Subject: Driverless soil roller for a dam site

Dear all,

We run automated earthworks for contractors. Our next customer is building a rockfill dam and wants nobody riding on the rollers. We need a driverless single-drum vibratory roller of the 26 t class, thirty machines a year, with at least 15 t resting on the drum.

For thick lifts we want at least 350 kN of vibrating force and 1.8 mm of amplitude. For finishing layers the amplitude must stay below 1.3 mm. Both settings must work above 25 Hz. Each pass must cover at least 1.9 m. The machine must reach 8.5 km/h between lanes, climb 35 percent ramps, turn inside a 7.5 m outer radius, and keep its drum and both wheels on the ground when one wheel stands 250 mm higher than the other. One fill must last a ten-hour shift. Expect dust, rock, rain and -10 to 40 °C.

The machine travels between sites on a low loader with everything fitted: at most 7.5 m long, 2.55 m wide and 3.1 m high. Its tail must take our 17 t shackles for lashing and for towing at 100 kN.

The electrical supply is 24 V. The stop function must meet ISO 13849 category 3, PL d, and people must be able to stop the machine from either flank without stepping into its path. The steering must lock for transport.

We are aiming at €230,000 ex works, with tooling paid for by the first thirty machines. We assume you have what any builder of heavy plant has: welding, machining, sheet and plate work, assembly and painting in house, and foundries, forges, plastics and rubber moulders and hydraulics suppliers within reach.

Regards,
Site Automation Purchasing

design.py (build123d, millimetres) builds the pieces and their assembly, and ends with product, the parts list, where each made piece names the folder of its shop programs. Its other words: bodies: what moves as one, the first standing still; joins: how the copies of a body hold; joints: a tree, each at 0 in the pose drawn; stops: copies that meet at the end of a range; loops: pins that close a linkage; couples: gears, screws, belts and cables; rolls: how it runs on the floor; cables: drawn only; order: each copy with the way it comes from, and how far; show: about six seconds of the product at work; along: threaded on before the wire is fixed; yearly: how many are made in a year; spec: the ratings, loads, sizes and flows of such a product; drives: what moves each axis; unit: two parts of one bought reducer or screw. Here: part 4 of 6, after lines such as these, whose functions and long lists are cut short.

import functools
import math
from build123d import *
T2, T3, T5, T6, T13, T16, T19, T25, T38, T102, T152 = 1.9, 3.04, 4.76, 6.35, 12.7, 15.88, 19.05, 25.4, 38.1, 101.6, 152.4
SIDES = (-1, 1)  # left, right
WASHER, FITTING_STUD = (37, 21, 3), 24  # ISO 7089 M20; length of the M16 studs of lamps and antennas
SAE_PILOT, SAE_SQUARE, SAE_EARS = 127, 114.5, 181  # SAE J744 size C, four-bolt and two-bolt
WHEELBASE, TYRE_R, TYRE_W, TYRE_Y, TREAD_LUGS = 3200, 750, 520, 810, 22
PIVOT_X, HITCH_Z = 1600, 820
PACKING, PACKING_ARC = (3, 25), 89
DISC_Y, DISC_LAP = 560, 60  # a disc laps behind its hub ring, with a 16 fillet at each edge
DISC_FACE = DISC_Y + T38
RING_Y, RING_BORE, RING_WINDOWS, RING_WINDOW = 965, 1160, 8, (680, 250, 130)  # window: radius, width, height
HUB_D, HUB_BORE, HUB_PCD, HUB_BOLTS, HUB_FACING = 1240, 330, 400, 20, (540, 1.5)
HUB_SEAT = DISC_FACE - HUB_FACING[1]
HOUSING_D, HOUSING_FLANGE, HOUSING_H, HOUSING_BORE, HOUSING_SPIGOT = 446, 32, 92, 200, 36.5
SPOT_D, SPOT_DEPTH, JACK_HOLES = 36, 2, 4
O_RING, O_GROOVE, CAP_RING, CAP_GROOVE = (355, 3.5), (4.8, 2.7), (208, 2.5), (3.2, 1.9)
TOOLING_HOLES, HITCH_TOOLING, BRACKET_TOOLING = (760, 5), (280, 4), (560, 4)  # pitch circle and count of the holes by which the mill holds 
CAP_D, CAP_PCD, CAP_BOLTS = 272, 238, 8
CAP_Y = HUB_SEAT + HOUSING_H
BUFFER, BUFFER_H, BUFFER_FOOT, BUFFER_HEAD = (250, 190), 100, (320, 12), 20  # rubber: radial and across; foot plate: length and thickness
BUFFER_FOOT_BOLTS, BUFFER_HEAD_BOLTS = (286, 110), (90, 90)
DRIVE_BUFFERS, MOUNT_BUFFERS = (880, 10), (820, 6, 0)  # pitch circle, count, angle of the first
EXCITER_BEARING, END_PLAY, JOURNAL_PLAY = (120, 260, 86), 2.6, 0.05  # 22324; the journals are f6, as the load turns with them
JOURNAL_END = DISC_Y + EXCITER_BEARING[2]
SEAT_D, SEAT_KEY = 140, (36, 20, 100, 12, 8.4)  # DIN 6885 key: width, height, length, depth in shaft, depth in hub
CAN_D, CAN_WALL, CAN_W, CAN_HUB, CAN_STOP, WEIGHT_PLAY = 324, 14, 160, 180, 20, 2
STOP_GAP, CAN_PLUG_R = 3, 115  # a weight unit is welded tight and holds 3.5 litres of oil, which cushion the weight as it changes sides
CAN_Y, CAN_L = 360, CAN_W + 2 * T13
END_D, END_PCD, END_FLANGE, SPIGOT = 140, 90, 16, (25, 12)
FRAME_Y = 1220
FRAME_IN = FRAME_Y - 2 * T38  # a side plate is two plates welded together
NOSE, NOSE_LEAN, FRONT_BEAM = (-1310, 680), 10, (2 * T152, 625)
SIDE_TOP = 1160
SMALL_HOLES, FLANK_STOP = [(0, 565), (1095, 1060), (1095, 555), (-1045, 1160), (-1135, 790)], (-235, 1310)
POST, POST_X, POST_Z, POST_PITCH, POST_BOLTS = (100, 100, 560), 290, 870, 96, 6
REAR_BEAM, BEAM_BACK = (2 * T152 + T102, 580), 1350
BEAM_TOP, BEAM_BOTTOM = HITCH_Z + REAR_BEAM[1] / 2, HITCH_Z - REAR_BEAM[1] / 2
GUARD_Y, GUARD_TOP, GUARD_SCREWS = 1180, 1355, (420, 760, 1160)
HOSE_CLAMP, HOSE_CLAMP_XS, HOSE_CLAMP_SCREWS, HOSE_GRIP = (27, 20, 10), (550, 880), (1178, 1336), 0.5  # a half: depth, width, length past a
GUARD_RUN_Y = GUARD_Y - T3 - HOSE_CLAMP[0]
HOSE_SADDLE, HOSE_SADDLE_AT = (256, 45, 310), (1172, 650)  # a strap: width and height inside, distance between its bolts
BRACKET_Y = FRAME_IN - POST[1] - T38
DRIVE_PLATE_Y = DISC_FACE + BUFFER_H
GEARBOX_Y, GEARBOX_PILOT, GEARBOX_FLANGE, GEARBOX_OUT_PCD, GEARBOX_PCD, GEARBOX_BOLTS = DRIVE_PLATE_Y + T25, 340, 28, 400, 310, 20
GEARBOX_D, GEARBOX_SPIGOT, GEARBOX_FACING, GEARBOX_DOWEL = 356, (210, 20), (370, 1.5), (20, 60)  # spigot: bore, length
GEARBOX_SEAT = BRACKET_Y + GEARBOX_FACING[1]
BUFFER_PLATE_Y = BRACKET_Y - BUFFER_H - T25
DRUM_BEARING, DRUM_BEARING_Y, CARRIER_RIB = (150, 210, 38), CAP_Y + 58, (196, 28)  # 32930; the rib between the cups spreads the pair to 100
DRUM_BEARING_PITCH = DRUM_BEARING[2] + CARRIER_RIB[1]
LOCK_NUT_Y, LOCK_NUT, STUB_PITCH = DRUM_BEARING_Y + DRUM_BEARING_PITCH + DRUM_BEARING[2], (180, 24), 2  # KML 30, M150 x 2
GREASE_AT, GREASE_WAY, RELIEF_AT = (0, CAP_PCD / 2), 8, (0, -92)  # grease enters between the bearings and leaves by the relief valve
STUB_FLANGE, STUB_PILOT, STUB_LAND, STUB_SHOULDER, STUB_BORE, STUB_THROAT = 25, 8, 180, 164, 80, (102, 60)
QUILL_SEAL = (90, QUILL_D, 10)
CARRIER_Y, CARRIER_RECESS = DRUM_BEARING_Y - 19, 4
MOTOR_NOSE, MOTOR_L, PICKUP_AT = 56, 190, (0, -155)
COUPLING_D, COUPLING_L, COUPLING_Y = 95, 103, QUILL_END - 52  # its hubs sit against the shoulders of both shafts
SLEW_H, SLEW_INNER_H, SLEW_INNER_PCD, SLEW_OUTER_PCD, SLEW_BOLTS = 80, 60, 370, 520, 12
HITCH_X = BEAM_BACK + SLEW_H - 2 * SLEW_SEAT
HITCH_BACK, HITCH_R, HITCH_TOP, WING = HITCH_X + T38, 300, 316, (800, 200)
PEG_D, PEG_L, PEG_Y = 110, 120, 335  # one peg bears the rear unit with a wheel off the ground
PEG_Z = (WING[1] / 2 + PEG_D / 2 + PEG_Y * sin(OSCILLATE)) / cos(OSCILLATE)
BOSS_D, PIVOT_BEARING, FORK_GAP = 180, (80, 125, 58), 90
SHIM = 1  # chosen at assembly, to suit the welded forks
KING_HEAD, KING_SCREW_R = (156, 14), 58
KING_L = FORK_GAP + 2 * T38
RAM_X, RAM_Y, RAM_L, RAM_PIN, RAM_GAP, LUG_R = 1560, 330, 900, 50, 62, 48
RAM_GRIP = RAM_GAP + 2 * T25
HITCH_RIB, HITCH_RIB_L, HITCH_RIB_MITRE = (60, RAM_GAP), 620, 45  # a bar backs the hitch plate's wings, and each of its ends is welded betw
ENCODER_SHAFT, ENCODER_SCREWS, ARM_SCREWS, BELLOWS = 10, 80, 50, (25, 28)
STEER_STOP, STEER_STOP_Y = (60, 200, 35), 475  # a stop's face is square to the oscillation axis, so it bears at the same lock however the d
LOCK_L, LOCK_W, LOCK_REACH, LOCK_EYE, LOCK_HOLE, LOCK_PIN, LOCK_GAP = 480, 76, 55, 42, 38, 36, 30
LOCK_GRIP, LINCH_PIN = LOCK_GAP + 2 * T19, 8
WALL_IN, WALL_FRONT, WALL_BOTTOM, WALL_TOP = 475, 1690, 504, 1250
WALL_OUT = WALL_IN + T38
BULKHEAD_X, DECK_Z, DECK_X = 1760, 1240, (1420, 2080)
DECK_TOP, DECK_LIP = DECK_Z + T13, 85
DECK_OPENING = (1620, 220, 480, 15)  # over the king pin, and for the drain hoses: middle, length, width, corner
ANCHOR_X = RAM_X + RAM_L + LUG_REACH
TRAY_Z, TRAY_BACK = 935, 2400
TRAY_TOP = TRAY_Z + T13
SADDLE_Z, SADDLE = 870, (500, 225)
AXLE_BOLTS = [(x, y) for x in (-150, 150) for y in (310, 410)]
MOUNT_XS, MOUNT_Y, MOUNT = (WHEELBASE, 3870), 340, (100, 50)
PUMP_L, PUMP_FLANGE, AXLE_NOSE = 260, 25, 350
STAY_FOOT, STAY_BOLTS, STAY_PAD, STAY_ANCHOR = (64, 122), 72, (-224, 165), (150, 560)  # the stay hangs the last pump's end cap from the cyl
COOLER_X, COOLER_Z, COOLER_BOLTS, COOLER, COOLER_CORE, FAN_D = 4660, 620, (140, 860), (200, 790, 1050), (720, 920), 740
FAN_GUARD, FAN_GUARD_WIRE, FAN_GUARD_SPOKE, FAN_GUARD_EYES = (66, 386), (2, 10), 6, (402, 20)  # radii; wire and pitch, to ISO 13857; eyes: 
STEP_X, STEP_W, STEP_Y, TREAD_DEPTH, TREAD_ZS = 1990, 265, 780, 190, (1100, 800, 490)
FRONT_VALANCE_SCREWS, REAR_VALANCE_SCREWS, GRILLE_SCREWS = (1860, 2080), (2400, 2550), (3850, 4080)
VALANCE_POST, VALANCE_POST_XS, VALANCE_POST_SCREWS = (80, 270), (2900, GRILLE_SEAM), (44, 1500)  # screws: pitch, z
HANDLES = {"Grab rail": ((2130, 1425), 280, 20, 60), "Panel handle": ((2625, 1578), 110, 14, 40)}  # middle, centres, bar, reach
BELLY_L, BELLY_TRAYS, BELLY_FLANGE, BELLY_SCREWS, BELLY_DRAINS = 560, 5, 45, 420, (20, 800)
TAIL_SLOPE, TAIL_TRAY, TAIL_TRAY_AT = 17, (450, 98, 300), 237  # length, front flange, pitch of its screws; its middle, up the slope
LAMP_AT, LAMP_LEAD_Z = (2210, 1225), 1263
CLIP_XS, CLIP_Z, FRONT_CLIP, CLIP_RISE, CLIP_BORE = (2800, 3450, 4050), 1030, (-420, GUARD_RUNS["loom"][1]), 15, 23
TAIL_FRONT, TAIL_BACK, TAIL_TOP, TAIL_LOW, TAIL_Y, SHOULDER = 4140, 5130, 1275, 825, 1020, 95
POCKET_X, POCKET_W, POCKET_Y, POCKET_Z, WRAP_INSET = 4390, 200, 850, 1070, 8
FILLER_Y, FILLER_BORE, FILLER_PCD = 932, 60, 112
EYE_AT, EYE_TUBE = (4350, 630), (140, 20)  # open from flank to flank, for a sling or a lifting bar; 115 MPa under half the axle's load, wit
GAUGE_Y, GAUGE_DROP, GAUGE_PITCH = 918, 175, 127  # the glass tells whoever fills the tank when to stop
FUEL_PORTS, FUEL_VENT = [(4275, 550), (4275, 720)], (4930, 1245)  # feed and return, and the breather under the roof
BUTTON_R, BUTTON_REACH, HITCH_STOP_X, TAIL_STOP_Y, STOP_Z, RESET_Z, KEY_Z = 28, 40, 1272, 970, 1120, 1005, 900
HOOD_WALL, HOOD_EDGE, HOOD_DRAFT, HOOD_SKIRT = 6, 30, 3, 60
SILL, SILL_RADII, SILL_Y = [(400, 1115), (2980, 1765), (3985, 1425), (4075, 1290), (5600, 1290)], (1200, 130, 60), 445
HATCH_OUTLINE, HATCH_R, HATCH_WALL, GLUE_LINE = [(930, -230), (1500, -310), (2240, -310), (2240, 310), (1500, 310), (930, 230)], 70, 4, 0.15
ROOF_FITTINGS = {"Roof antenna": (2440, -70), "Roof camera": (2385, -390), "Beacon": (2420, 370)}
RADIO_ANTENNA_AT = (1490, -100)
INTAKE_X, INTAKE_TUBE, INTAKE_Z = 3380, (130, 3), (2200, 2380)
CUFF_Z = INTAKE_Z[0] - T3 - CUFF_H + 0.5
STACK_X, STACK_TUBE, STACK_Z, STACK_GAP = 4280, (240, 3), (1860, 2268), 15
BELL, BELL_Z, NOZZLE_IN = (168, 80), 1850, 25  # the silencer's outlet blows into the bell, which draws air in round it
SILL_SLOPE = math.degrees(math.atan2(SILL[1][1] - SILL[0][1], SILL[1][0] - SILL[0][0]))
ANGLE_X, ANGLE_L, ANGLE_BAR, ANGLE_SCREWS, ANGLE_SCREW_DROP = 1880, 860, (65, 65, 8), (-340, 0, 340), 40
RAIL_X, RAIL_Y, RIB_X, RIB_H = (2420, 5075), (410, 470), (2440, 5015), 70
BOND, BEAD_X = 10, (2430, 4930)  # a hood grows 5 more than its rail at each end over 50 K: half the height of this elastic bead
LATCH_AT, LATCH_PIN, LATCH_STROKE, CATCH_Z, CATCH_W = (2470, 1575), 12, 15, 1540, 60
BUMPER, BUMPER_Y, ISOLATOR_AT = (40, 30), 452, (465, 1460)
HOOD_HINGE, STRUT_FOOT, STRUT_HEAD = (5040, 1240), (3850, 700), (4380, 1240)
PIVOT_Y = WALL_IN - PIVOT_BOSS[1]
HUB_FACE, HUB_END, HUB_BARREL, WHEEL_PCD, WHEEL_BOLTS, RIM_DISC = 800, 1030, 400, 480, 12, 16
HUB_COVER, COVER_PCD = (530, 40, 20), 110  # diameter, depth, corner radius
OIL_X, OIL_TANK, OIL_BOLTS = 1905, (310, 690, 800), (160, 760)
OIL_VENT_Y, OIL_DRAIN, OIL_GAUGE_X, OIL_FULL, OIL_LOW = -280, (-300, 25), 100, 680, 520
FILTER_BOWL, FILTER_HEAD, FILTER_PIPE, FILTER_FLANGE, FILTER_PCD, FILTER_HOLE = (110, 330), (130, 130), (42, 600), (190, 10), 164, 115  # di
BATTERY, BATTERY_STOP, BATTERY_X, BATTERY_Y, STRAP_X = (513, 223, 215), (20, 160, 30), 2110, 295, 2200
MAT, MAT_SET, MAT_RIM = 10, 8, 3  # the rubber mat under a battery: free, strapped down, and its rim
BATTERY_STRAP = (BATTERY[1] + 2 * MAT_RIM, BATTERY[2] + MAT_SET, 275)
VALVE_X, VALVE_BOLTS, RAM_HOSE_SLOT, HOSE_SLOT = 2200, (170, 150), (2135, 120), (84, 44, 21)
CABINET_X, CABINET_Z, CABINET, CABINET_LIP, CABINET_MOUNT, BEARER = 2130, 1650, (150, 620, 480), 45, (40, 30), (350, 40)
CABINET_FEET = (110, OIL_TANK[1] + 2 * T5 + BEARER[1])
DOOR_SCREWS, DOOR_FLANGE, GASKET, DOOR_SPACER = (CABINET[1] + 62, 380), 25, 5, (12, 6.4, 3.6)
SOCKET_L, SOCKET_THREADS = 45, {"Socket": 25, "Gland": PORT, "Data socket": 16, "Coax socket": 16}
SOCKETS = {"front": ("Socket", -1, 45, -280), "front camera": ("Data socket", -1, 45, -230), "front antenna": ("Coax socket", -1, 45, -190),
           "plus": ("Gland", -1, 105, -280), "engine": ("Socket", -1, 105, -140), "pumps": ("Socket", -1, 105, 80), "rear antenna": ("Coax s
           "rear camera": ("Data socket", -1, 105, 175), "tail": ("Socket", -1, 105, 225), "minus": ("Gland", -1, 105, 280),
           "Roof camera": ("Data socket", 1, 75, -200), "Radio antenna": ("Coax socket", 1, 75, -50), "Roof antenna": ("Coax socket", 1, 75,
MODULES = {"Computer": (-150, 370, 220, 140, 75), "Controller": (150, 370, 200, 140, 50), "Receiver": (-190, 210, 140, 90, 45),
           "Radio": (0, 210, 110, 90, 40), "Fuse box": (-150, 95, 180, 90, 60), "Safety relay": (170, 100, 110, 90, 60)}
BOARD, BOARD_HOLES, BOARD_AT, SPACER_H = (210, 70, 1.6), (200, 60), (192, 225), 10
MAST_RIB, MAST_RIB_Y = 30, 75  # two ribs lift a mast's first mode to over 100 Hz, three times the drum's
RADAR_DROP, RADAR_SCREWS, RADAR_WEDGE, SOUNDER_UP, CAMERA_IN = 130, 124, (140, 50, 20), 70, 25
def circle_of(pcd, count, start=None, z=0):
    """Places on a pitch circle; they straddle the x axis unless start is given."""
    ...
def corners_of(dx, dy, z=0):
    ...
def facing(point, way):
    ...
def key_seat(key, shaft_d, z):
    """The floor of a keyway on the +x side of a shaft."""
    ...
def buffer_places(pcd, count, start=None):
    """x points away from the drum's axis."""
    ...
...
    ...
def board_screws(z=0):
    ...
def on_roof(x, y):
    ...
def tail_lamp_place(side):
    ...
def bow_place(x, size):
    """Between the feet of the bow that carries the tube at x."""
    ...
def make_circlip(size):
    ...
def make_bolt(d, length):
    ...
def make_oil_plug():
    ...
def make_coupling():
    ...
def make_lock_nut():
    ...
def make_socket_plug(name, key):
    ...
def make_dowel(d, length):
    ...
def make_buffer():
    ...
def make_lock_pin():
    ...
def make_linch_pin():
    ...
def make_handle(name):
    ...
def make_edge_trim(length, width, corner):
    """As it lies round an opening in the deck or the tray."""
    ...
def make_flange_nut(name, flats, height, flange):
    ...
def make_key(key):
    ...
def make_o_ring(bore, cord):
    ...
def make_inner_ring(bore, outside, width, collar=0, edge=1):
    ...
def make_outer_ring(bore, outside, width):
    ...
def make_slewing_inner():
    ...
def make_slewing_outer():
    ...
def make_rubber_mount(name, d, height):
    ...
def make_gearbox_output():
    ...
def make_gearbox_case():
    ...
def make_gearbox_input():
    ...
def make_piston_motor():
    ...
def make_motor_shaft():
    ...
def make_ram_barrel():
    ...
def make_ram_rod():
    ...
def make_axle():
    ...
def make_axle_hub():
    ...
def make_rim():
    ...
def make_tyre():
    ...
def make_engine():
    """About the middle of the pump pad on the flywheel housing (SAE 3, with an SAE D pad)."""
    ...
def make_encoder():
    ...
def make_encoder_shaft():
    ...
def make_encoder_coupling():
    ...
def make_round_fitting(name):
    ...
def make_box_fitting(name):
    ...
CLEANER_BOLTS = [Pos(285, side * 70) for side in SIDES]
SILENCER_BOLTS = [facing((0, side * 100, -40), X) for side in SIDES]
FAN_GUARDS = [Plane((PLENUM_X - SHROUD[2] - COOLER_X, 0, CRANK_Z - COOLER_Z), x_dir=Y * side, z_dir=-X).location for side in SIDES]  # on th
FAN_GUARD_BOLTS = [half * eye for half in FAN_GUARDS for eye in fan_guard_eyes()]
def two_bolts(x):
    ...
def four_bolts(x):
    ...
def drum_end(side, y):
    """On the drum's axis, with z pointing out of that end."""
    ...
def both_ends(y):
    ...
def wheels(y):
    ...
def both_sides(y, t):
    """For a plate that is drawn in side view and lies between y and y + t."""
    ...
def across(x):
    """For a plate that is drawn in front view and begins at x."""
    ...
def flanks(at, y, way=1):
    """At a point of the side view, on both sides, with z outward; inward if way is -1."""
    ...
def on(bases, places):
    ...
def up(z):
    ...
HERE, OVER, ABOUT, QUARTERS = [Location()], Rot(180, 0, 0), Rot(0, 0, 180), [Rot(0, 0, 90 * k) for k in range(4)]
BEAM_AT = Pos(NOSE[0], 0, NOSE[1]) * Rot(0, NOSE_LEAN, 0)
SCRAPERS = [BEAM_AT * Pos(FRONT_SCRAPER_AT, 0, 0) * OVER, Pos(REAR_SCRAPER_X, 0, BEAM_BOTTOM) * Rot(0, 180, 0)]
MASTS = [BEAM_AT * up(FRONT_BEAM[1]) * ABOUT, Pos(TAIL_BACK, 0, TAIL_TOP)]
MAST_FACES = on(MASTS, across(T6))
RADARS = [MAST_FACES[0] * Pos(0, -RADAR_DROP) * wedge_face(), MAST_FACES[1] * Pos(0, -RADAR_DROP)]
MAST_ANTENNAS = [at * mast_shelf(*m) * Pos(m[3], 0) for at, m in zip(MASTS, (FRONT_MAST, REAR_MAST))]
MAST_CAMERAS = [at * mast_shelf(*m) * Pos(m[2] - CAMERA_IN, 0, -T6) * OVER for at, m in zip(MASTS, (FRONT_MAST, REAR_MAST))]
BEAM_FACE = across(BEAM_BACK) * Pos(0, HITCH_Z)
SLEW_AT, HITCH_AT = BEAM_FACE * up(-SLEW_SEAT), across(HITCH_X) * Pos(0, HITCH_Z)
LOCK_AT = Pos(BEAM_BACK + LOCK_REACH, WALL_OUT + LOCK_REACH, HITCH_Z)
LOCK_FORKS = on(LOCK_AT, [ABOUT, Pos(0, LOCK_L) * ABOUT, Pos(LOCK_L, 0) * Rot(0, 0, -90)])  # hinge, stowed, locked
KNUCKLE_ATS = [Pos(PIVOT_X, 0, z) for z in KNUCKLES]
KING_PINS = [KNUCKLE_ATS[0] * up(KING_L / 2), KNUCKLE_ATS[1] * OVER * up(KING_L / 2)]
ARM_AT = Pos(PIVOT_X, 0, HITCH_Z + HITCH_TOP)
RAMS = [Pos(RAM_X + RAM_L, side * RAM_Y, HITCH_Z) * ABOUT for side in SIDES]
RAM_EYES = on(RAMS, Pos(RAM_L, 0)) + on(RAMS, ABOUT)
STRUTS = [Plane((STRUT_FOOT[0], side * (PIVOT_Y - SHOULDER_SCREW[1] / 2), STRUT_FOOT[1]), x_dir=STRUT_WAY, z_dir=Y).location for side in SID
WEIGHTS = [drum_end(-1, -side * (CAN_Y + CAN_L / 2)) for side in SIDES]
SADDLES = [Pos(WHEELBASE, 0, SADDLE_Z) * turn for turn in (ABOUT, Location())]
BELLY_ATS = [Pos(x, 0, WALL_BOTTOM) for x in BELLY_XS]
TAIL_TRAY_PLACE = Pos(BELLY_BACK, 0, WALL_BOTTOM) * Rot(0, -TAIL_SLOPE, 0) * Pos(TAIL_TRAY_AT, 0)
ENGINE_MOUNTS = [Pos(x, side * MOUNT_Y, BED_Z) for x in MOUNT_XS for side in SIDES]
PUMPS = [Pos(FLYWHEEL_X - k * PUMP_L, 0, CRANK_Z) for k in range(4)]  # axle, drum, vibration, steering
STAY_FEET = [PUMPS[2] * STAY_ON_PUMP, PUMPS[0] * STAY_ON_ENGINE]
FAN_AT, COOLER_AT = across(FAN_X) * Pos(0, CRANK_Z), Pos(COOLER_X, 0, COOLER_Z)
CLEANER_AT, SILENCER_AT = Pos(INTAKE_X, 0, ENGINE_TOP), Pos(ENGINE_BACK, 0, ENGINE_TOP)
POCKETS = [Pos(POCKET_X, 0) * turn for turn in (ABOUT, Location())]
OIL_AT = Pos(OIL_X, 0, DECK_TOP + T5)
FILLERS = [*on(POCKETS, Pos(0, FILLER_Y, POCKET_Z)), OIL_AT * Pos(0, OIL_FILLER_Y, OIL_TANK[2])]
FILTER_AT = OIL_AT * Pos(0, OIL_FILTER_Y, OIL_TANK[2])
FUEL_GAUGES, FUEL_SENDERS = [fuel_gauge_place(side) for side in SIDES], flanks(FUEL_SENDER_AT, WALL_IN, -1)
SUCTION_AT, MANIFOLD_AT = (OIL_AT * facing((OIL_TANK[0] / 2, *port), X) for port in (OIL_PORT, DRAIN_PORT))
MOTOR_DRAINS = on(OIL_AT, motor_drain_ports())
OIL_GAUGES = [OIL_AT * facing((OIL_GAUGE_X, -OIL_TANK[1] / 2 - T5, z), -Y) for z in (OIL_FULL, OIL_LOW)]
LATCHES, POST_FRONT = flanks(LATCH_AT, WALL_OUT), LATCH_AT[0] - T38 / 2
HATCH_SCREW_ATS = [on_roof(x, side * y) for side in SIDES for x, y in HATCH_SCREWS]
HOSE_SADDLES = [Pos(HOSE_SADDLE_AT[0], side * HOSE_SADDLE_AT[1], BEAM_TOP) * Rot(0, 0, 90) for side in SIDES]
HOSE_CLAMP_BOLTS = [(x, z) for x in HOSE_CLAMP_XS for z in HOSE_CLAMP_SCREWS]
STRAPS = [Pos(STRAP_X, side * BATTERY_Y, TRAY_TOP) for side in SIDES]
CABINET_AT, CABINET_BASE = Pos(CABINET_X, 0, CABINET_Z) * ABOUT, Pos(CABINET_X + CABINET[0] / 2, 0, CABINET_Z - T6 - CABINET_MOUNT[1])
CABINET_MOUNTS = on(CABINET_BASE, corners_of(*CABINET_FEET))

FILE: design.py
SOCKET_ATS = {name: facing((CABINET_X + x, y, CABINET_Z + CABINET[2] / 2 + wall * (CABINET[2] / 2 + T6)), Z * wall) for name, (_, wall, x, y) in SOCKETS.items()}
TAIL_BUTTON_X = TAIL_BACK - WRAP_INSET + BUTTON_REACH
BUTTON_BRACKETS = [*[at * Rot(0, 0, 90 * side) for side, at in zip(SIDES, flanks((HITCH_STOP_X, SIDE_TOP + BUTTON_REACH), FRAME_Y - T38 + 6))],
                   *on([*flanks((TAIL_BUTTON_X, STOP_Z), TAIL_STOP_Y), *[flanks((TAIL_BUTTON_X, z), TAIL_STOP_Y)[1] for z in (RESET_Z, KEY_Z)]], ABOUT)]
*STOP_BUTTONS, RESET_BUTTON, KEY_SWITCH = flanks(FLANK_STOP, FRAME_Y) + on(BUTTON_BRACKETS, up(T6))
DOOR_AT = CABINET_AT * on_back_wall(0, CABINET[2] / 2) * up(CABINET[0])
MODULE_ATS = {name: CABINET_AT * on_back_wall(*size[:2]) for name, size in MODULES.items()}
BOARD_FOOT = CABINET_AT * on_back_wall(*BOARD_AT)
ROOF_ATS = {name: on_roof(*at) for name, at in ROOF_FITTINGS.items()}
TAIL_LAMPS = [tail_lamp_place(side) for side in SIDES]
SILL_ANGLES = [Pos(ANGLE_X, side * WALL_OUT, sill_z(ANGLE_X)) * Rot(0, -SILL_SLOPE, 0) * up(-BOND) * turn for side, turn in zip(SIDES, (Rot(0, 180, 0), OVER))]

PLACES = {
    # Drum
    "Drum stave": on(drum_end(-1, 0), QUARTERS),
    "Drum disc": on(both_ends(DISC_Y - T38), [Location(), ABOUT]),
    "End ring": on(both_ends(RING_Y), [Location(), ABOUT]),
    "Packing strip": on([drum_end(-1, -side * y) for y in (DISC_Y - T38 / 2, RING_Y + T25 / 2) for side in SIDES], [turn * Rot(0, 0, 45 - PACKING_ARC / 2) for turn in QUARTERS]),
    "Hub ring": [drum_end(-1, DISC_Y)],
    "Right hub ring": [drum_end(1, DISC_Y)],
    "Hub plug": on(both_ends(DISC_FACE), circle_of(*TOOLING_HOLES)),
    "Oil tube": [drum_end(1, -DISC_Y)],
    "Oil plug": on(both_ends(HUB_SEAT), oil_plugs()),
    "Bearing housing": both_ends(HUB_SEAT),
    "Housing seal": both_ends(HUB_SEAT + O_GROOVE[1] / 2),
    "Cap seal": both_ends(CAP_Y - CAP_GROOVE[1] / 2),
    "Housing bolt": on(both_ends(HUB_SEAT + HOUSING_FLANGE - SPOT_DEPTH), circle_of(HUB_PCD, HUB_BOLTS)),
    "Housing cover": [drum_end(-1, CAP_Y)],
    "Drum breather": [drum_end(-1, CAP_Y + T13)],
    "Drum stub": [drum_end(1, CAP_Y)],
    "Cover bolt": on(drum_end(-1, CAP_Y + T13), circle_of(CAP_PCD, CAP_BOLTS)),
    "Stub bolt": on(drum_end(1, CAP_Y + STUB_FLANGE), circle_of(CAP_PCD, CAP_BOLTS)),
    # Exciter
    "Exciter shaft": [drum_end(-1, 0)],
    "Weight key": on(both_ends(CAN_Y), key_seat(SEAT_KEY, SEAT_D, CAN_L / 2).location),
    "Weight hub": both_ends(CAN_Y),
    "Weight cheek": on(both_ends(CAN_Y), [up(0), up(T13 + CAN_W)]),
    "Weight rim": both_ends(CAN_Y + T13),
    "Weight stop": on(both_ends(CAN_Y), Pos(CAN_HUB / 2, 0)),
    "Weight plug": on(both_ends(CAN_Y), on(Pos(-CAN_PLUG_R, 0), [OVER, up(CAN_L)])),
    "Loose weight": WEIGHTS,
    "Exciter inner ring": both_ends(DISC_Y),
    "Exciter outer ring": both_ends(DISC_Y),
    "Bearing retainer": [drum_end(-1, JOURNAL_END)],
    "Quill shaft": [drum_end(1, JOURNAL_END)],
    "Journal bolt": on([drum_end(-1, JOURNAL_END + T16), drum_end(1, JOURNAL_END + END_FLANGE)], circle_of(END_PCD, 4)),
    "Quill seal": [drum_end(1, CAP_Y - STUB_PILOT)],
    "Coupling": [drum_end(1, COUPLING_Y)],
    "Vibration motor": [drum_end(1, BUFFER_PLATE_Y + T25)],
    "Vibration motor shaft": [drum_end(1, BUFFER_PLATE_Y + T25)],
    # Drum supports
    "Bearing carrier": [drum_end(1, CARRIER_Y)],
    "Drum inner ring": [drum_end(1, DRUM_BEARING_Y + k * DRUM_BEARING_PITCH) for k in (1, 0)],
    "Drum outer ring": [drum_end(1, DRUM_BEARING_Y + k * DRUM_BEARING_PITCH) for k in (1, 0)],
    "Lock nut": [drum_end(1, LOCK_NUT_Y)],
    "Carrier seal": [drum_end(1, CARRIER_Y + 1)],
    "Grease plug": [drum_end(1, (DRUM_BEARING_Y + LOCK_NUT_Y) / 2) * facing((0, CAP_D / 2 - 1, 0), Y)],
    "Buffer plate": [drum_end(1, BUFFER_PLATE_Y)],
    "Carrier bolt": on(drum_end(1, BUFFER_PLATE_Y + T25), circle_of(CAP_PCD, CAP_BOLTS)),
    "Accelerometer": [drum_end(1, BUFFER_PLATE_Y + T25) * Pos(*PICKUP_AT)],
    "Grease nipple": [drum_end(1, BUFFER_PLATE_Y + T25) * Pos(*GREASE_AT)],
    "Grease relief": [drum_end(1, BUFFER_PLATE_Y + T25) * Pos(*RELIEF_AT)],
    "Buffer": on(drum_end(-1, DISC_FACE), buffer_places(*DRIVE_BUFFERS)) + on(drum_end(1, BUFFER_PLATE_Y + T25), buffer_places(*MOUNT_BUFFERS)),
    "Buffer foot bolt": [drum_end(side, y + BUFFER_FOOT[1]) * at for side, y, buffers in ((-1, DISC_FACE, DRIVE_BUFFERS), (1, BUFFER_PLATE_Y + T25, MOUNT_BUFFERS)) for at in buffer_bolts(buffers, BUFFER_FOOT_BOLTS)],
    "Drive plate": [drum_end(-1, DRIVE_PLATE_Y)],
    "Drive buffer bolt": on(drum_end(-1, GEARBOX_Y), buffer_bolts(DRIVE_BUFFERS, BUFFER_HEAD_BOLTS)),
    "Mount buffer bolt": on(drum_end(1, BRACKET_Y + T38), buffer_bolts(MOUNT_BUFFERS, BUFFER_HEAD_BOLTS)),
    "Gearbox output": [drum_end(-1, GEARBOX_Y)],
    "Gearbox case": [drum_end(-1, GEARBOX_Y)],
    "Gearbox input": [drum_end(-1, GEARBOX_Y)],
    "Output bolt": on(drum_end(-1, GEARBOX_Y + GEARBOX_FLANGE), circle_of(GEARBOX_OUT_PCD, GEARBOX_BOLTS)),
    "Gearbox bracket": [drum_end(-1, BRACKET_Y)],
    "Gearbox dowel": on(drum_end(-1, GEARBOX_SEAT), gearbox_dowels(-GEARBOX_DOWEL[1] / 2)),
    "Gearbox bolt": on(drum_end(-1, BRACKET_Y + T38), gearbox_bolts()),
    "Drum motor": [drum_end(-1, GEARBOX_SEAT)],
    "Drum motor shaft": [drum_end(-1, GEARBOX_SEAT)],
    "Motor bolt": on([drum_end(-1, GEARBOX_SEAT), drum_end(1, BUFFER_PLATE_Y + T25)], corners_of(SAE_SQUARE, SAE_SQUARE, 20)),
    "Mount plate": [drum_end(1, BRACKET_Y)],
    "Bracket post": on([ABOUT, Location()], [Pos(side * POST_X, FRAME_IN - POST[1] / 2, POST_Z) for side in SIDES]),
    # Drum frame
    "Inner side plate": both_sides(FRAME_IN, T38),

    "Outer side plate": both_sides(FRAME_IN + T38, T38),
    "Post bolt": [at for hole in side_bolt_places()[1] for at in flanks(tuple(hole.position), FRAME_IN + T38)],
    "Nose bolt": [at for hole in side_bolt_places()[0] for at in flanks(tuple(hole.position), FRAME_IN + T38)],
    "Front beam": [BEAM_AT],
    "Front beam backing": [BEAM_AT],
    "Nose plate": [BEAM_AT],
    "Beam shim": on(BEAM_AT, both_sides(FRAME_IN - T3, T3)),
    "Beam cap": [BEAM_AT * up(FRONT_BEAM[1])],
    "Cap plug": on(BEAM_AT * up(FRONT_BEAM[1]), beam_cap_plugs()),
    "Rear beam": [Pos(BEAM_BACK, 0, HITCH_Z)],
    "Rear beam core": [Pos(BEAM_BACK, 0, HITCH_Z)],
    "Rear beam backing": [Pos(BEAM_BACK, 0, HITCH_Z)],
    "Scraper": SCRAPERS,
    "Scraper washer": on(SCRAPERS, [Pos(0, y, T16) for y in scraper_rows()]),
    "Scraper bolt": on(SCRAPERS, [Pos(0, y, T16 + WASHER[2]) for y in scraper_rows()]),
    "Hose guard": HERE,
    "Left hose guard": HERE,
    "Hose clamp": [Pos(x, side * GUARD_RUN_Y) * Plane((0, 0, 0), x_dir=Y * (side * way), z_dir=X * (side * way)).location for way in (1, -1) for side in SIDES for x in HOSE_CLAMP_XS],
    "Clamp screw": [at for bolt in HOSE_CLAMP_BOLTS for at in flanks(bolt, GUARD_Y)],
    "Clamp nut": [at for bolt in HOSE_CLAMP_BOLTS for at in flanks(bolt, GUARD_RUN_Y - HOSE_CLAMP[0], -1)],
    "Hose saddle": HOSE_SADDLES,
    "Guard screw": [Pos(x, side * (FRAME_Y - T38 / 2), SIDE_TOP + T3) for side in SIDES for x in GUARD_SCREWS] + on(HOSE_SADDLES, corners_of(0, HOSE_SADDLE[2], T3)),
    "Stop peg": on(BEAM_FACE, [Pos(side * PEG_Y, PEG_Z) for side in SIDES]),
    "Steering stop": on(BEAM_FACE, [turn * Pos(STEER_STOP_Y, 0) for turn in (ABOUT, Location())]),
    "Lock lug": on(LOCK_FORKS, [up(LOCK_GAP / 2), up(-LOCK_GRIP / 2)]),
    "Lock bar": [LOCK_AT * Pos(0, LOCK_L / 2, -LOCK_GAP / 2) * Rot(0, 0, 90)],
    "Lock pin": on(LOCK_FORKS[:2], up(LOCK_GRIP / 2)),
    "Linch pin": on(LOCK_FORKS[:2], facing((0, -LOCK_PIN / 2, -LOCK_GRIP / 2 - LINCH_PIN), -Y)),
    "Inclinometer": [Pos(BEAM_BACK - REAR_BEAM[0] / 2, 0, BEAM_TOP)],
    # Hitch and steering
    "Slewing inner ring": [SLEW_AT],
    "Slewing outer ring": [SLEW_AT],
    "Slewing bolt": on(SLEW_AT, circle_of(SLEW_INNER_PCD, SLEW_BOLTS, z=SLEW_INNER_H)),
    "Hitch plate": [HITCH_AT],
    "Hitch rib": [Pos(HITCH_BACK + HITCH_RIB[0] / 2, 0, HITCH_Z) * Rot(90, 0, 0)],
    "Hitch bolt": on(HITCH_AT, circle_of(SLEW_OUTER_PCD, SLEW_BOLTS, z=T38)),
    "Hitch ear": on(KNUCKLE_ATS, up(-T38 / 2) * ABOUT),
    "Hitch boss": KNUCKLE_ATS,
    "Pivot inner ring": on(KNUCKLE_ATS, up(-PIVOT_BEARING[2] / 2)),
    "Pivot outer ring": on(KNUCKLE_ATS, up(-PIVOT_BEARING[2] / 2)),
    "Pivot circlip": on(KNUCKLE_ATS, up(PIVOT_BEARING[2] / 2)),
    "Pivot shim": on(KNUCKLE_ATS, [up(FORK_GAP / 2 - SHIM), up(-FORK_GAP / 2)]),
    "Frame ear": on(KNUCKLE_ATS, [up(FORK_GAP / 2), up(-KING_L / 2)]),
    "King pin": KING_PINS,
    "King pin bolt": on(KING_PINS, circle_of(2 * KING_SCREW_R, 2, z=KING_HEAD[1])),
    "Ram lug": on(RAM_EYES, [up(RAM_GAP / 2), up(-RAM_GRIP / 2)]),
    "Ram barrel": RAMS,
    "Ram rod": RAMS,
    "Ram pin": on(RAM_EYES, up(RAM_GRIP / 2) * OVER),
    "Ram circlip": on(RAM_EYES, up(-RAM_GRIP / 2 - 0.2) * OVER),
    "Encoder arm": [ARM_AT],
    "Arm screw": on(ARM_AT * Pos(HITCH_X - PIVOT_X + T38 / 2, 0), corners_of(0, ARM_SCREWS, T6)),
    "Encoder": [ARM_AT * up(T6)],
    "Encoder shaft": [ARM_AT * up(T6)],
    "Encoder stub": [KING_PINS[0] * up(KING_HEAD[1])],
    "Encoder coupling": [KING_PINS[0] * up(KING_HEAD[1] + 3)],
    "Encoder screw": on(ARM_AT, corners_of(0, ENCODER_SCREWS, T6 + 6)),
    # Rear frame and tail
    "Frame wall": both_sides(WALL_IN, T38),
    "Bulkhead": [across(BULKHEAD_X)],
    "Anchor plate": [across(ANCHOR_X)],
    "Axle saddle": SADDLES,
    "Engine bearer": [Pos(MOUNT_XS[1], 0, SADDLE_Z)],
    "Cooler shelf": [COOLER_AT * up(-T16)],
    "Deck": HERE,
    "Deck lip": [Pos(DECK_X[0], 0, DECK_TOP)],
    "Deck trim": [Pos(DECK_OPENING[0], 0, DECK_Z)],
    "Hood post": [across(POST_FRONT + T38) * Rot(0, 180, 0), across(POST_FRONT)],
    "Valance post": on(both_sides(WALL_OUT - T13, T13), [Pos(x, 0) for x in VALANCE_POST_XS]),
    "Battery tray": [up(TRAY_Z)],
    "Tray trim": [Pos(RAM_HOSE_SLOT[0], side * RAM_HOSE_SLOT[1], TRAY_Z) for side in SIDES],
    "Step stringer": [at for x in (STEP_X - T13, STEP_X + STEP_W) for at in (across(x + T13) * Rot(0, 180, 0), across(x))],
    "Step tread": [Pos(STEP_X + STEP_W / 2, side * (STEP_Y - 8 - TREAD_DEPTH / 2), z) for side in SIDES for z in TREAD_ZS],
    "Pivot boss": flanks(HOOD_HINGE, WALL_IN, -1) + flanks(STRUT_FOOT, WALL_IN, -1),
    "Tail wall": both_sides(WALL_IN, T38),
    "Tail plate": [across(TAIL_BACK - T25)],
    "Tank side": HERE,
    "Left tank side": HERE,
    "Tank wrap": HERE,
    "Left tank wrap": HERE,
    "Filler pocket": POCKETS,
    "Pocket cheek": on(POCKETS, [across(-POCKET_W / 2 - T5), across(POCKET_W / 2)]),
    "Lashing tube": flanks(EYE_AT, WALL_OUT),
    "Cross tube": flanks(EYE_AT, WALL_IN, -1)[:1],
    "Front valance": both_sides(WALL_OUT, T5),
    "Rear valance": both_sides(WALL_OUT, T5),
    "Inlet grille": both_sides(WALL_OUT, T5),
    "Grab rail": flanks(HANDLES["Grab rail"][0], WALL_OUT + T5),
    "Panel handle": flanks(HANDLES["Panel handle"][0], WALL_OUT + T5),
    "Handle screw": [at for name in HANDLES for hole in handle_screws(name) for at in flanks(hole, WALL_OUT, -1)],
    "Valance screw": [at for hole in wall_screws(FRONT_VALANCE_SCREWS + REAR_VALANCE_SCREWS + GRILLE_SCREWS) + post_screws() for at in flanks(hole, WALL_OUT + T5)],
    "Belly tray": BELLY_ATS,
    "Tail tray": [TAIL_TRAY_PLACE],
    "Belly screw": on(on(BELLY_ATS, corners_of(BELLY_SCREWS, WALL_IN + WALL_OUT, -T6)) + on(TAIL_TRAY_PLACE, corners_of(TAIL_TRAY[2], WALL_IN + WALL_OUT, -T6)), OVER),
    # Axle and wheels
    "Axle": [Pos(WHEELBASE, 0, TYRE_R)],
    "Axle hub": wheels(0),
    "Axle bolt": on(SADDLES, [Pos(x, y, T38) for x, y in AXLE_BOLTS]),
    "Rim": wheels(TYRE_Y),
    "Tyre": wheels(TYRE_Y),
    "Wheel bolt": on(wheels(HUB_FACE + RIM_DISC), circle_of(WHEEL_PCD, WHEEL_BOLTS)),
    "Hub cover": on(wheels(HUB_END), OVER),
    "Hub cover screw": on(wheels(HUB_END + T2), circle_of(COVER_PCD, 3)),
    # Engine and hydraulics
    "Engine mount": ENGINE_MOUNTS,
    "Engine": PUMPS[:1],
    "Engine bolt": on(ENGINE_MOUNTS, up(MOUNT[1] + 20)),
    "Piston pump": PUMPS[:2],
    "Vibration pump": PUMPS[2:3],
    "Gear pump": PUMPS[3:],
    "Pump bolt": on(PUMPS[:3], four_bolts(-PUMP_FLANGE)),
    "Gear pump bolt": on(PUMPS[3], two_bolts(-PUMP_FLANGE)),
    "Pump stay": [PUMPS[0] * Plane.XZ.offset(-T13 / 2).location],
    "Stay foot": STAY_FEET,
    "Stay bolt": on(STAY_FEET, corners_of(0, STAY_BOLTS, T16)),
    "Fan": [FAN_AT],
    "Fan bolt": on(FAN_AT, circle_of(76, 4, z=12)),
    "Cooler": [COOLER_AT],
    "Cooler bolt": on(COOLER_AT, corners_of(*COOLER_BOLTS, 12)),
    "Fan guard": on(COOLER_AT, FAN_GUARDS),
    "Fan guard screw": on(on(COOLER_AT, FAN_GUARD_BOLTS), up(FAN_GUARD_SPOKE)),
    "Air cleaner": [CLEANER_AT],
    "Intake cuff": [Pos(INTAKE_X, 0, CUFF_Z)],
    "Cleaner bolt": on(CLEANER_AT * up(12), CLEANER_BOLTS),
    "Silencer": [SILENCER_AT],
    "Silencer bolt": on(SILENCER_AT * Pos(12, 0), SILENCER_BOLTS),
    "Oil tank base": [OIL_AT * up(-T5)],
    "Oil tank body": [OIL_AT],
    "Oil tank wall": [OIL_AT],
    "Oil tank bolt": on(OIL_AT, corners_of(*OIL_BOLTS)),
    "Filler": FILLERS,
    "Return filter": [FILTER_AT],
    "Filter screw": on(FILTER_AT, circle_of(FILTER_PCD, 4, z=FILTER_FLANGE[1])),
    "Suction strainer": [SUCTION_AT],
    "Drain manifold": [MANIFOLD_AT],
    "Filler screw": on([*FILLERS, SUCTION_AT, MANIFOLD_AT], circle_of(FILLER_PCD, 3, z=6)),
    "Hose adaptor": [at for port in FUEL_PORTS for at in flanks(port, WALL_IN, -1)] + MOTOR_DRAINS,
    "Breather": [*flanks(FUEL_VENT, WALL_IN, -1), OIL_AT * Pos(0, OIL_VENT_Y, OIL_TANK[2])],
    "Fuel gauge": FUEL_GAUGES,
    "Gauge screw": on(FUEL_GAUGES, corners_of(GAUGE_PITCH, 0, 10)),
    "Fuel sender": FUEL_SENDERS,
    "Sight glass": OIL_GAUGES[:1],
    "Level sender": OIL_GAUGES[1:],
    "Drain plug": [OIL_AT * facing((OIL_TANK[0] / 2, *OIL_DRAIN), X)],
    "Valve block": [Pos(VALVE_X, 0, TRAY_TOP)],
    "Valve bolt": on(Pos(VALVE_X, 0, TRAY_TOP), corners_of(*VALVE_BOLTS, 10)),
    # Electrics
    "Battery mat": [Pos(BATTERY_X, side * BATTERY_Y, TRAY_TOP) for side in SIDES],
    "Battery": [Pos(BATTERY_X, side * BATTERY_Y, TRAY_TOP + MAT_SET) for side in SIDES],
    "Battery stop": on(Pos(BATTERY_X, 0, TRAY_TOP), corners_of(BATTERY[0] + BATTERY_STOP[0] + 2 * MAT_RIM, 2 * BATTERY_Y)),
    "Battery strap": STRAPS,
    "Strap bolt": on(STRAPS, corners_of(0, BATTERY_STRAP[2], T3)),
    "Isolator": [facing((POST_FRONT, -ISOLATOR_AT[0], ISOLATOR_AT[1]), -X)],
    "Cabinet bearer": on(CABINET_BASE, corners_of(0, CABINET_FEET[1])),
    "Cabinet mount": CABINET_MOUNTS,
    "Cabinet floor": [CABINET_AT * up(-T6)],
    "Cabinet shell": [CABINET_AT],
    "Cabinet roof": [CABINET_AT * up(CABINET[2])],
    "Cabinet bolt": on(CABINET_MOUNTS, up(CABINET_MOUNT[1] + T6)),
    "Door gasket": [DOOR_AT],
    "Door spacer": on(DOOR_AT, door_screws()),
    "Cabinet door": [DOOR_AT * up(DOOR_SPACER[2])],
    "Door screw": on(DOOR_AT, door_screws(DOOR_SPACER[2] + T3)),
    "Computer": [MODULE_ATS["Computer"]],
    "Controller": [MODULE_ATS["Controller"]],
    "Receiver": [MODULE_ATS["Receiver"]],
    "Radio": [MODULE_ATS["Radio"]],
    "Fuse box": [MODULE_ATS["Fuse box"]],
    "Safety relay": [MODULE_ATS["Safety relay"]],
    "Module screw": [at * screw for name, at in MODULE_ATS.items() for screw in module_screws(MODULES[name][2], 4)],
    "Board spacer": on(BOARD_FOOT, board_screws()),
    "Stop board": [BOARD_FOOT * up(SPACER_H)],
    "Board screw": on(BOARD_FOOT, board_screws(SPACER_H + BOARD[2])),
    **{kind: [at for name, at in SOCKET_ATS.items() if SOCKETS[name][0] == kind] for kind in SOCKET_THREADS},
    "Stop button": STOP_BUTTONS,
    "Reset button": [RESET_BUTTON],
    "Key switch": [KEY_SWITCH],
    "Button bracket": BUTTON_BRACKETS,
    "Step lamp": flanks(LAMP_AT, WALL_OUT + T5),
    "Loom clip": [at for x in CLIP_XS for at in flanks((x, CLIP_Z), WALL_IN, -1)] + flanks(FRONT_CLIP, FRAME_IN, -1)[:1],
    "Front mast": MASTS[:1],
    "Rear mast": MASTS[1:],
    "Front mast rib": on(MASTS[0], both_sides(MAST_RIB_Y, T6)),
    "Rear mast rib": on(MASTS[1], both_sides(MAST_RIB_Y, T6)),
    "Radar wedge": [MAST_FACES[0] * Pos(0, -RADAR_DROP)],
    "Mast bolt": on(MAST_FACES, [Pos(*at) for at in mast_bolts()]),
    "Radar": RADARS,
    "Radar screw": on(RADARS, corners_of(RADAR_SCREWS, 0, 6)),
    "Sounder": on(MAST_FACES, Pos(0, SOUNDER_UP)),
    "Mast camera": MAST_CAMERAS,
    "Mast antenna": MAST_ANTENNAS,
    "Roof antenna": [ROOF_ATS["Roof antenna"]],
    "Roof camera": [ROOF_ATS["Roof camera"]],
    "Beacon": [ROOF_ATS["Beacon"]],
    "Radio antenna": [on_roof(*RADIO_ANTENNA_AT) * up(HATCH_WALL)],
    "Tail lamp": TAIL_LAMPS,
    "Fitting nut": on(MAST_ANTENNAS, up(-T6) * OVER) + on([*ROOF_ATS.values(), *TAIL_LAMPS], up(-HOOD_WALL) * OVER) + [on_roof(*RADIO_ANTENNA_AT) * OVER],
    # Hoods
    "Left front hood": HERE,
    "Right front hood": HERE,
    "Left rear hood": HERE,
    "Right rear hood": HERE,
    "Hatch": HERE,
    "Hatch nut": on(HATCH_SCREW_ATS, up(-HOOD_WALL - GLUE_LINE) * OVER),
    "Hatch screw": on(HATCH_SCREW_ATS, up(HATCH_WALL)),
    "Sill angle": SILL_ANGLES,
    "Sill bead": SILL_ANGLES,
    "Sill screw": [at for x in ANGLE_SCREWS for at in flanks(tuple((sill_angle_place() * Pos(x, -ANGLE_SCREW_DROP)).position), WALL_OUT + T5)],
    "Hood rail": [Pos(0, side * sum(RAIL_Y) / 2, -BOND) for side in SIDES],
    "Rail bead": both_sides(SILL_Y, RAIL_Y[1] - SILL_Y),
    "Hood rib": on(up(-BOND), both_sides(RAIL_Y[0], T6)),
    "Hood catch": both_sides(RAIL_Y[1] - T25, T25),
    "Hood baffle": on(across(COOLER_X), [Rot(0, 180, 0), Location()]),
    "Hood bumper": [Pos(LATCH_AT[0], side * BUMPER_Y, CATCH_Z - BUMPER[1]) for side in SIDES],
    "Latch body": LATCHES,
    "Latch pin": LATCHES,
    "Intake bow": [bow_place(INTAKE_X, INTAKE_TUBE)],
    "Stack bow": [bow_place(STACK_X, STACK_TUBE)],
    "Stack cheek": both_sides(STACK_TUBE[0] / 2, T6),
    "Hinge lug": on(both_sides(PIVOT_Y - 0.5 - T19, T19), Pos(*HOOD_HINGE) * Rot(0, 0, 90)),
    "Strut lug": on(both_sides(PIVOT_Y, T19), Pos(*STRUT_HEAD) * Rot(0, 0, 90)),
    "Strut tube": STRUTS,
    "Strut rod": STRUTS,
    "Shoulder screw": [at for pivot in (HOOD_HINGE, STRUT_FOOT, STRUT_HEAD) for at in flanks(pivot, PIVOT_Y, -1)],
    "Intake neck": [Pos(INTAKE_X, 0, INTAKE_Z[0])],
    "Intake flange": [Pos(INTAKE_X, 0, INTAKE_Z[0] - T3)],
    "Precleaner": [Pos(INTAKE_X, 0, INTAKE_Z[1])],
    "Stack sleeve": [Pos(STACK_X, 0, STACK_Z[0])],
    "Stack cap": [Pos(STACK_X, 0, STACK_Z[1])],
    "Tailpipe": [Pos(STACK_X, 0, BELL_Z + BELL[1])],
    "Exhaust bell": [Pos(STACK_X, 0, BELL_Z)],
    "Lagging": [Pos(STACK_X, 0, BELL_Z + BELL[1])],
}
# ISO 4017: thread, length
BOLTS = {
    "Housing bolt": (16, 50), "Cover bolt": (16, 35), "Stub bolt": (16, 50), "Journal bolt": (12, 35), "Carrier bolt": (16, 45), "Drive buffer bolt": (16, 45),
    "Mount buffer bolt": (16, 55), "Output bolt": (20, 50), "Gearbox bolt": (24, 70), "Motor bolt": (12, 40), "Post bolt": (24, 80), "Nose bolt": (24, 80),
    "Scraper bolt": (20, 45), "Guard screw": (10, 20), "Slewing bolt": (20, 90), "Hitch bolt": (20, 70), "King pin bolt": (10, 35), "Arm screw": (8, 20),
    "Encoder screw": (6, 12), "Valance screw": (10, 25), "Axle bolt": (24, 80), "Wheel bolt": (20, 45), "Hub cover screw": (10, 20), "Engine bolt": (16, 40),
    "Pump bolt": (20, 55), "Fan bolt": (12, 30), "Cooler bolt": (12, 25), "Cleaner bolt": (12, 30), "Silencer bolt": (12, 30), "Oil tank bolt": (10, 16),
    "Filler screw": (6, 12), "Valve bolt": (10, 20), "Strap bolt": (10, 16), "Cabinet bolt": (8, 16), "Door screw": (6, 16), "Module screw": (5, 10),
    "Mast bolt": (10, 20), "Radar screw": (6, 12), "Sill screw": (8, 16), "Buffer foot bolt": (16, 35), "Gear pump bolt": (16, 50), "Stay bolt": (16, 40),
    "Clamp screw": (8, 70), "Belly screw": (10, 20), "Handle screw": (8, 16), "Fan guard screw": (8, 20), "Filter screw": (8, 16),
}


def copies(name, piece):
    return [at * piece for at in PLACES[name]]


if __name__ == "__main__":
    assembly = Compound(children=[
        *copies("Drum stave", make_drum_stave()),  # Drum stave
        *copies("Drum disc", make_drum_disc()),  # Drum disc
        *copies("End ring", make_end_ring()),  # End ring
        *copies("Packing strip", make_packing_strip()),  # Packing strip
        *copies("Hub ring", make_hub_ring()),  # Hub ring
        *copies("Right hub ring", make_right_hub_ring()),  # Right hub ring
        *copies("Hub plug", make_socket_plug("Hub plug", 4)),  # Hub plug
        *copies("Oil tube", make_oil_tube()),  # Oil tube
        *copies("Oil plug", make_oil_plug()),  # Oil plug
        *copies("Bearing housing", make_bearing_housing()),  # Bearing housing
        *copies("Housing seal", make_o_ring(*O_RING)),  # Housing seal
        *copies("Cap seal", make_o_ring(*CAP_RING)),  # Cap seal
        *copies("Housing bolt", make_bolt(*BOLTS["Housing bolt"])),  # Housing bolt
        *copies("Housing cover", make_housing_cover()),  # Housing cover
        *copies("Drum breather", make_round_fitting("Breather")),  # Drum breather
        *copies("Drum stub", make_drum_stub()),  # Drum stub
        *copies("Cover bolt", make_bolt(*BOLTS["Cover bolt"])),  # Cover bolt
        *copies("Stub bolt", make_bolt(*BOLTS["Stub bolt"])),  # Stub bolt
        *copies("Exciter shaft", make_exciter_shaft()),  # Exciter shaft
        *copies("Weight key", make_key(SEAT_KEY)),  # Weight key
        *copies("Weight hub", make_weight_hub()),  # Weight hub
        *copies("Weight cheek", make_weight_cheek()),  # Weight cheek
        *copies("Weight rim", make_weight_rim()),  # Weight rim
        *copies("Weight stop", make_weight_stop()),  # Weight stop
        *copies("Weight plug", make_socket_plug("Weight plug", 10)),  # Weight plug
        *copies("Loose weight", make_loose_weight()),  # Loose weight
        *copies("Exciter inner ring", make_inner_ring(*EXCITER_BEARING, edge=3)),  # Exciter inner ring
        *copies("Exciter outer ring", make_outer_ring(*EXCITER_BEARING)),  # Exciter outer ring
        *copies("Bearing retainer", make_bearing_retainer()),  # Bearing retainer
        *copies("Quill shaft", make_quill_shaft()),  # Quill shaft
        *copies("Journal bolt", make_bolt(*BOLTS["Journal bolt"])),  # Journal bolt
        *copies("Quill seal", ring(*QUILL_SEAL)),  # Quill seal
        *copies("Coupling", make_coupling()),  # Coupling
        *copies("Vibration motor", make_piston_motor()),  # Vibration motor
        *copies("Vibration motor shaft", make_motor_shaft()),  # Vibration motor shaft
        *copies("Bearing carrier", make_bearing_carrier()),  # Bearing carrier
        *copies("Drum inner ring", make_inner_ring(*DRUM_BEARING)),  # Drum inner ring
        *copies("Drum outer ring", make_outer_ring(*DRUM_BEARING)),  # Drum outer ring
        *copies("Lock nut", make_lock_nut()),  # Lock nut
        *copies("Carrier seal", ring(DRUM_BEARING[1], STUB_LAND, 15)),  # Carrier seal
        *copies("Grease plug", make_socket_plug("Grease plug", 5)),  # Grease plug
        *copies("Buffer plate", make_buffer_plate()),  # Buffer plate
        *copies("Carrier bolt", make_bolt(*BOLTS["Carrier bolt"])),  # Carrier bolt
        *copies("Accelerometer", make_round_fitting("Accelerometer")),  # Accelerometer
        *copies("Grease nipple", make_round_fitting("Grease nipple")),  # Grease nipple
        *copies("Grease relief", make_round_fitting("Grease relief")),  # Grease relief
        *copies("Buffer", make_buffer()),  # Buffer
        *copies("Buffer foot bolt", make_bolt(*BOLTS["Buffer foot bolt"])),  # Buffer foot bolt
        *copies("Drive plate", make_drive_plate()),  # Drive plate
        *copies("Drive buffer bolt", make_bolt(*BOLTS["Drive buffer bolt"])),  # Drive buffer bolt
        *copies("Mount buffer bolt", make_bolt(*BOLTS["Mount buffer bolt"])),  # Mount buffer bolt
        *copies("Gearbox output", make_gearbox_output()),  # Gearbox output
        *copies("Gearbox case", make_gearbox_case()),  # Gearbox case
        *copies("Gearbox input", make_gearbox_input()),  # Gearbox input
        *copies("Output bolt", make_bolt(*BOLTS["Output bolt"])),  # Output bolt
        *copies("Gearbox bracket", make_gearbox_bracket()),  # Gearbox bracket
        *copies("Gearbox dowel", make_dowel(*GEARBOX_DOWEL)),  # Gearbox dowel
        *copies("Gearbox bolt", make_bolt(*BOLTS["Gearbox bolt"])),  # Gearbox bolt
        *copies("Drum motor", make_piston_motor()),  # Drum motor
        *copies("Drum motor shaft", make_motor_shaft()),  # Drum motor shaft
        *copies("Motor bolt", make_bolt(*BOLTS["Motor bolt"])),  # Motor bolt
        *copies("Mount plate", make_mount_plate()),  # Mount plate
        *copies("Bracket post", make_bracket_post()),  # Bracket post
        *copies("Inner side plate", make_inner_side_plate()),  # Inner side plate
        *copies("Outer side plate", make_outer_side_plate()),  # Outer side plate
        *copies("Post bolt", make_bolt(*BOLTS["Post bolt"])),  # Post bolt
        *copies("Nose bolt", make_bolt(*BOLTS["Nose bolt"])),  # Nose bolt
        *copies("Front beam", make_front_beam()),  # Front beam
        *copies("Front beam backing", make_front_beam_backing()),  # Front beam backing
        *copies("Nose plate", make_nose_plate()),  # Nose plate
        *copies("Beam shim", make_beam_shim()),  # Beam shim
        *copies("Beam cap", make_beam_cap()),  # Beam cap
        *copies("Cap plug", make_oil_plug()),  # Cap plug
        *copies("Rear beam", make_rear_beam()),  # Rear beam
        *copies("Rear beam core", make_rear_beam_core()),  # Rear beam core
        *copies("Rear beam backing", make_rear_beam_backing()),  # Rear beam backing
        *copies("Scraper", make_scraper()),  # Scraper
        *copies("Scraper washer", ring(*WASHER)),  # Scraper washer
        *copies("Scraper bolt", make_bolt(*BOLTS["Scraper bolt"])),  # Scraper bolt
        *copies("Hose guard", make_hose_guard()),  # Hose guard
        *copies("Left hose guard", make_left_hose_guard()),  # Left hose guard
        *copies("Hose clamp", make_hose_clamp()),  # Hose clamp
        *copies("Clamp screw", make_bolt(*BOLTS["Clamp screw"])),  # Clamp screw
        *copies("Clamp nut", make_flange_nut("Clamp nut", 13, 8, 17)),  # Clamp nut
        *copies("Hose saddle", make_hose_saddle()),  # Hose saddle
        *copies("Guard screw", make_bolt(*BOLTS["Guard screw"])),  # Guard screw
        *copies("Stop peg", make_stop_peg()),  # Stop peg
        *copies("Steering stop", make_steering_stop()),  # Steering stop
        *copies("Lock lug", make_lock_lug()),  # Lock lug
        *copies("Lock bar", make_lock_bar()),  # Lock bar
        *copies("Lock pin", make_lock_pin()),  # Lock pin
        *copies("Linch pin", make_linch_pin()),  # Linch pin
        *copies("Inclinometer", make_box_fitting("Inclinometer")),  # Inclinometer
        *copies("Slewing inner ring", make_slewing_inner()),  # Slewing inner ring
        *copies("Slewing outer ring", make_slewing_outer()),  # Slewing outer ring
        *copies("Slewing bolt", make_bolt(*BOLTS["Slewing bolt"])),  # Slewing bolt
        *copies("Hitch plate", make_hitch_plate()),  # Hitch plate
        *copies("Hitch bolt", make_bolt(*BOLTS["Hitch bolt"])),  # Hitch bolt
        *copies("Hitch rib", make_hitch_rib()),  # Hitch rib
        *copies("Hitch ear", make_hitch_ear()),  # Hitch ear
        *copies("Hitch boss", make_hitch_boss()),  # Hitch boss

        *copies("Pivot inner ring", make_inner_ring(*PIVOT_BEARING, (FORK_GAP - PIVOT_BEARING[2]) / 2 - SHIM)),  # Pivot inner ring
        *copies("Pivot outer ring", make_outer_ring(*PIVOT_BEARING)),  # Pivot outer ring
        *copies("Pivot circlip", make_circlip(125)),  # Pivot circlip
        *copies("Pivot shim", ring(PIVOT_BEARING[0] + 20, PIVOT_BEARING[0], SHIM)),  # Pivot shim
        *copies("Frame ear", make_frame_ear()),  # Frame ear
        *copies("King pin", make_king_pin()),  # King pin
        *copies("King pin bolt", make_bolt(*BOLTS["King pin bolt"])),  # King pin bolt
        *copies("Ram lug", make_ram_lug()),  # Ram lug
        *copies("Ram barrel", make_ram_barrel()),  # Ram barrel
        *copies("Ram rod", make_ram_rod()),  # Ram rod
        *copies("Ram pin", make_ram_pin()),  # Ram pin
        *copies("Ram circlip", make_circlip(RAM_PIN)),  # Ram circlip
        *copies("Encoder arm", make_encoder_arm()),  # Encoder arm
        *copies("Arm screw", make_bolt(*BOLTS["Arm screw"])),  # Arm screw
        *copies("Encoder", make_encoder()),  # Encoder
        *copies("Encoder shaft", make_encoder_shaft()),  # Encoder shaft
        *copies("Encoder stub", make_round_fitting("Encoder stub")),  # Encoder stub
        *copies("Encoder coupling", make_encoder_coupling()),  # Encoder coupling
        *copies("Encoder screw", make_bolt(*BOLTS["Encoder screw"])),  # Encoder screw
        *copies("Frame wall", make_frame_wall()),  # Frame wall
        *copies("Bulkhead", make_bulkhead()),  # Bulkhead
        *copies("Anchor plate", make_anchor_plate()),  # Anchor plate
        *copies("Axle saddle", make_axle_saddle()),  # Axle saddle
        *copies("Engine bearer", make_engine_bearer()),  # Engine bearer
        *copies("Cooler shelf", make_cooler_shelf()),  # Cooler shelf
        *copies("Deck", make_deck()),  # Deck
        *copies("Deck lip", make_deck_lip()),  # Deck lip
        *copies("Deck trim", make_edge_trim(*DECK_OPENING[1:])),  # Deck trim
        *copies("Hood post", make_hood_post()),  # Hood post
        *copies("Valance post", make_valance_post()),  # Valance post
        *copies("Battery tray", make_battery_tray()),  # Battery tray
        *copies("Tray trim", make_edge_trim(*HOSE_SLOT)),  # Tray trim
        *copies("Step stringer", make_step_stringer()),  # Step stringer
        *copies("Step tread", make_step_tread()),  # Step tread
        *copies("Pivot boss", make_pivot_boss()),  # Pivot boss
        *copies("Tail wall", make_tail_wall()),  # Tail wall
        *copies("Tail plate", make_tail_plate()),  # Tail plate
        *copies("Tank side", make_tank_side()),  # Tank side
        *copies("Left tank side", make_left_tank_side()),  # Left tank side
        *copies("Tank wrap", make_tank_wrap()),  # Tank wrap
        *copies("Left tank wrap", make_left_tank_wrap()),  # Left tank wrap
        *copies("Filler pocket", make_filler_pocket()),  # Filler pocket
        *copies("Pocket cheek", make_pocket_cheek()),  # Pocket cheek
        *copies("Lashing tube", make_lashing_tube()),  # Lashing tube
        *copies("Cross tube", make_cross_tube()),  # Cross tube
        *copies("Front valance", make_front_valance()),  # Front valance
        *copies("Rear valance", make_rear_valance()),  # Rear valance
        *copies("Inlet grille", make_inlet_grille()),  # Inlet grille
        *copies("Grab rail", make_handle("Grab rail")),  # Grab rail
        *copies("Panel handle", make_handle("Panel handle")),  # Panel handle
        *copies("Handle screw", make_bolt(*BOLTS["Handle screw"])),  # Handle screw
        *copies("Valance screw", make_bolt(*BOLTS["Valance screw"])),  # Valance screw
        *copies("Belly tray", make_belly_tray()),  # Belly tray
        *copies("Tail tray", make_tail_tray()),  # Tail tray
        *copies("Belly screw", make_bolt(*BOLTS["Belly screw"])),  # Belly screw
        *copies("Axle", make_axle()),  # Axle
        *copies("Axle hub", make_axle_hub()),  # Axle hub
        *copies("Axle bolt", make_bolt(*BOLTS["Axle bolt"])),  # Axle bolt
        *copies("Rim", make_rim()),  # Rim
        *copies("Tyre", make_tyre()),  # Tyre
        *copies("Wheel bolt", make_bolt(*BOLTS["Wheel bolt"])),  # Wheel bolt
        *copies("Hub cover", make_hub_cover()),  # Hub cover
        *copies("Hub cover screw", make_bolt(*BOLTS["Hub cover screw"])),  # Hub cover screw
        *copies("Engine mount", make_rubber_mount("Engine mount", *MOUNT)),  # Engine mount
        *copies("Engine", make_engine()),  # Engine
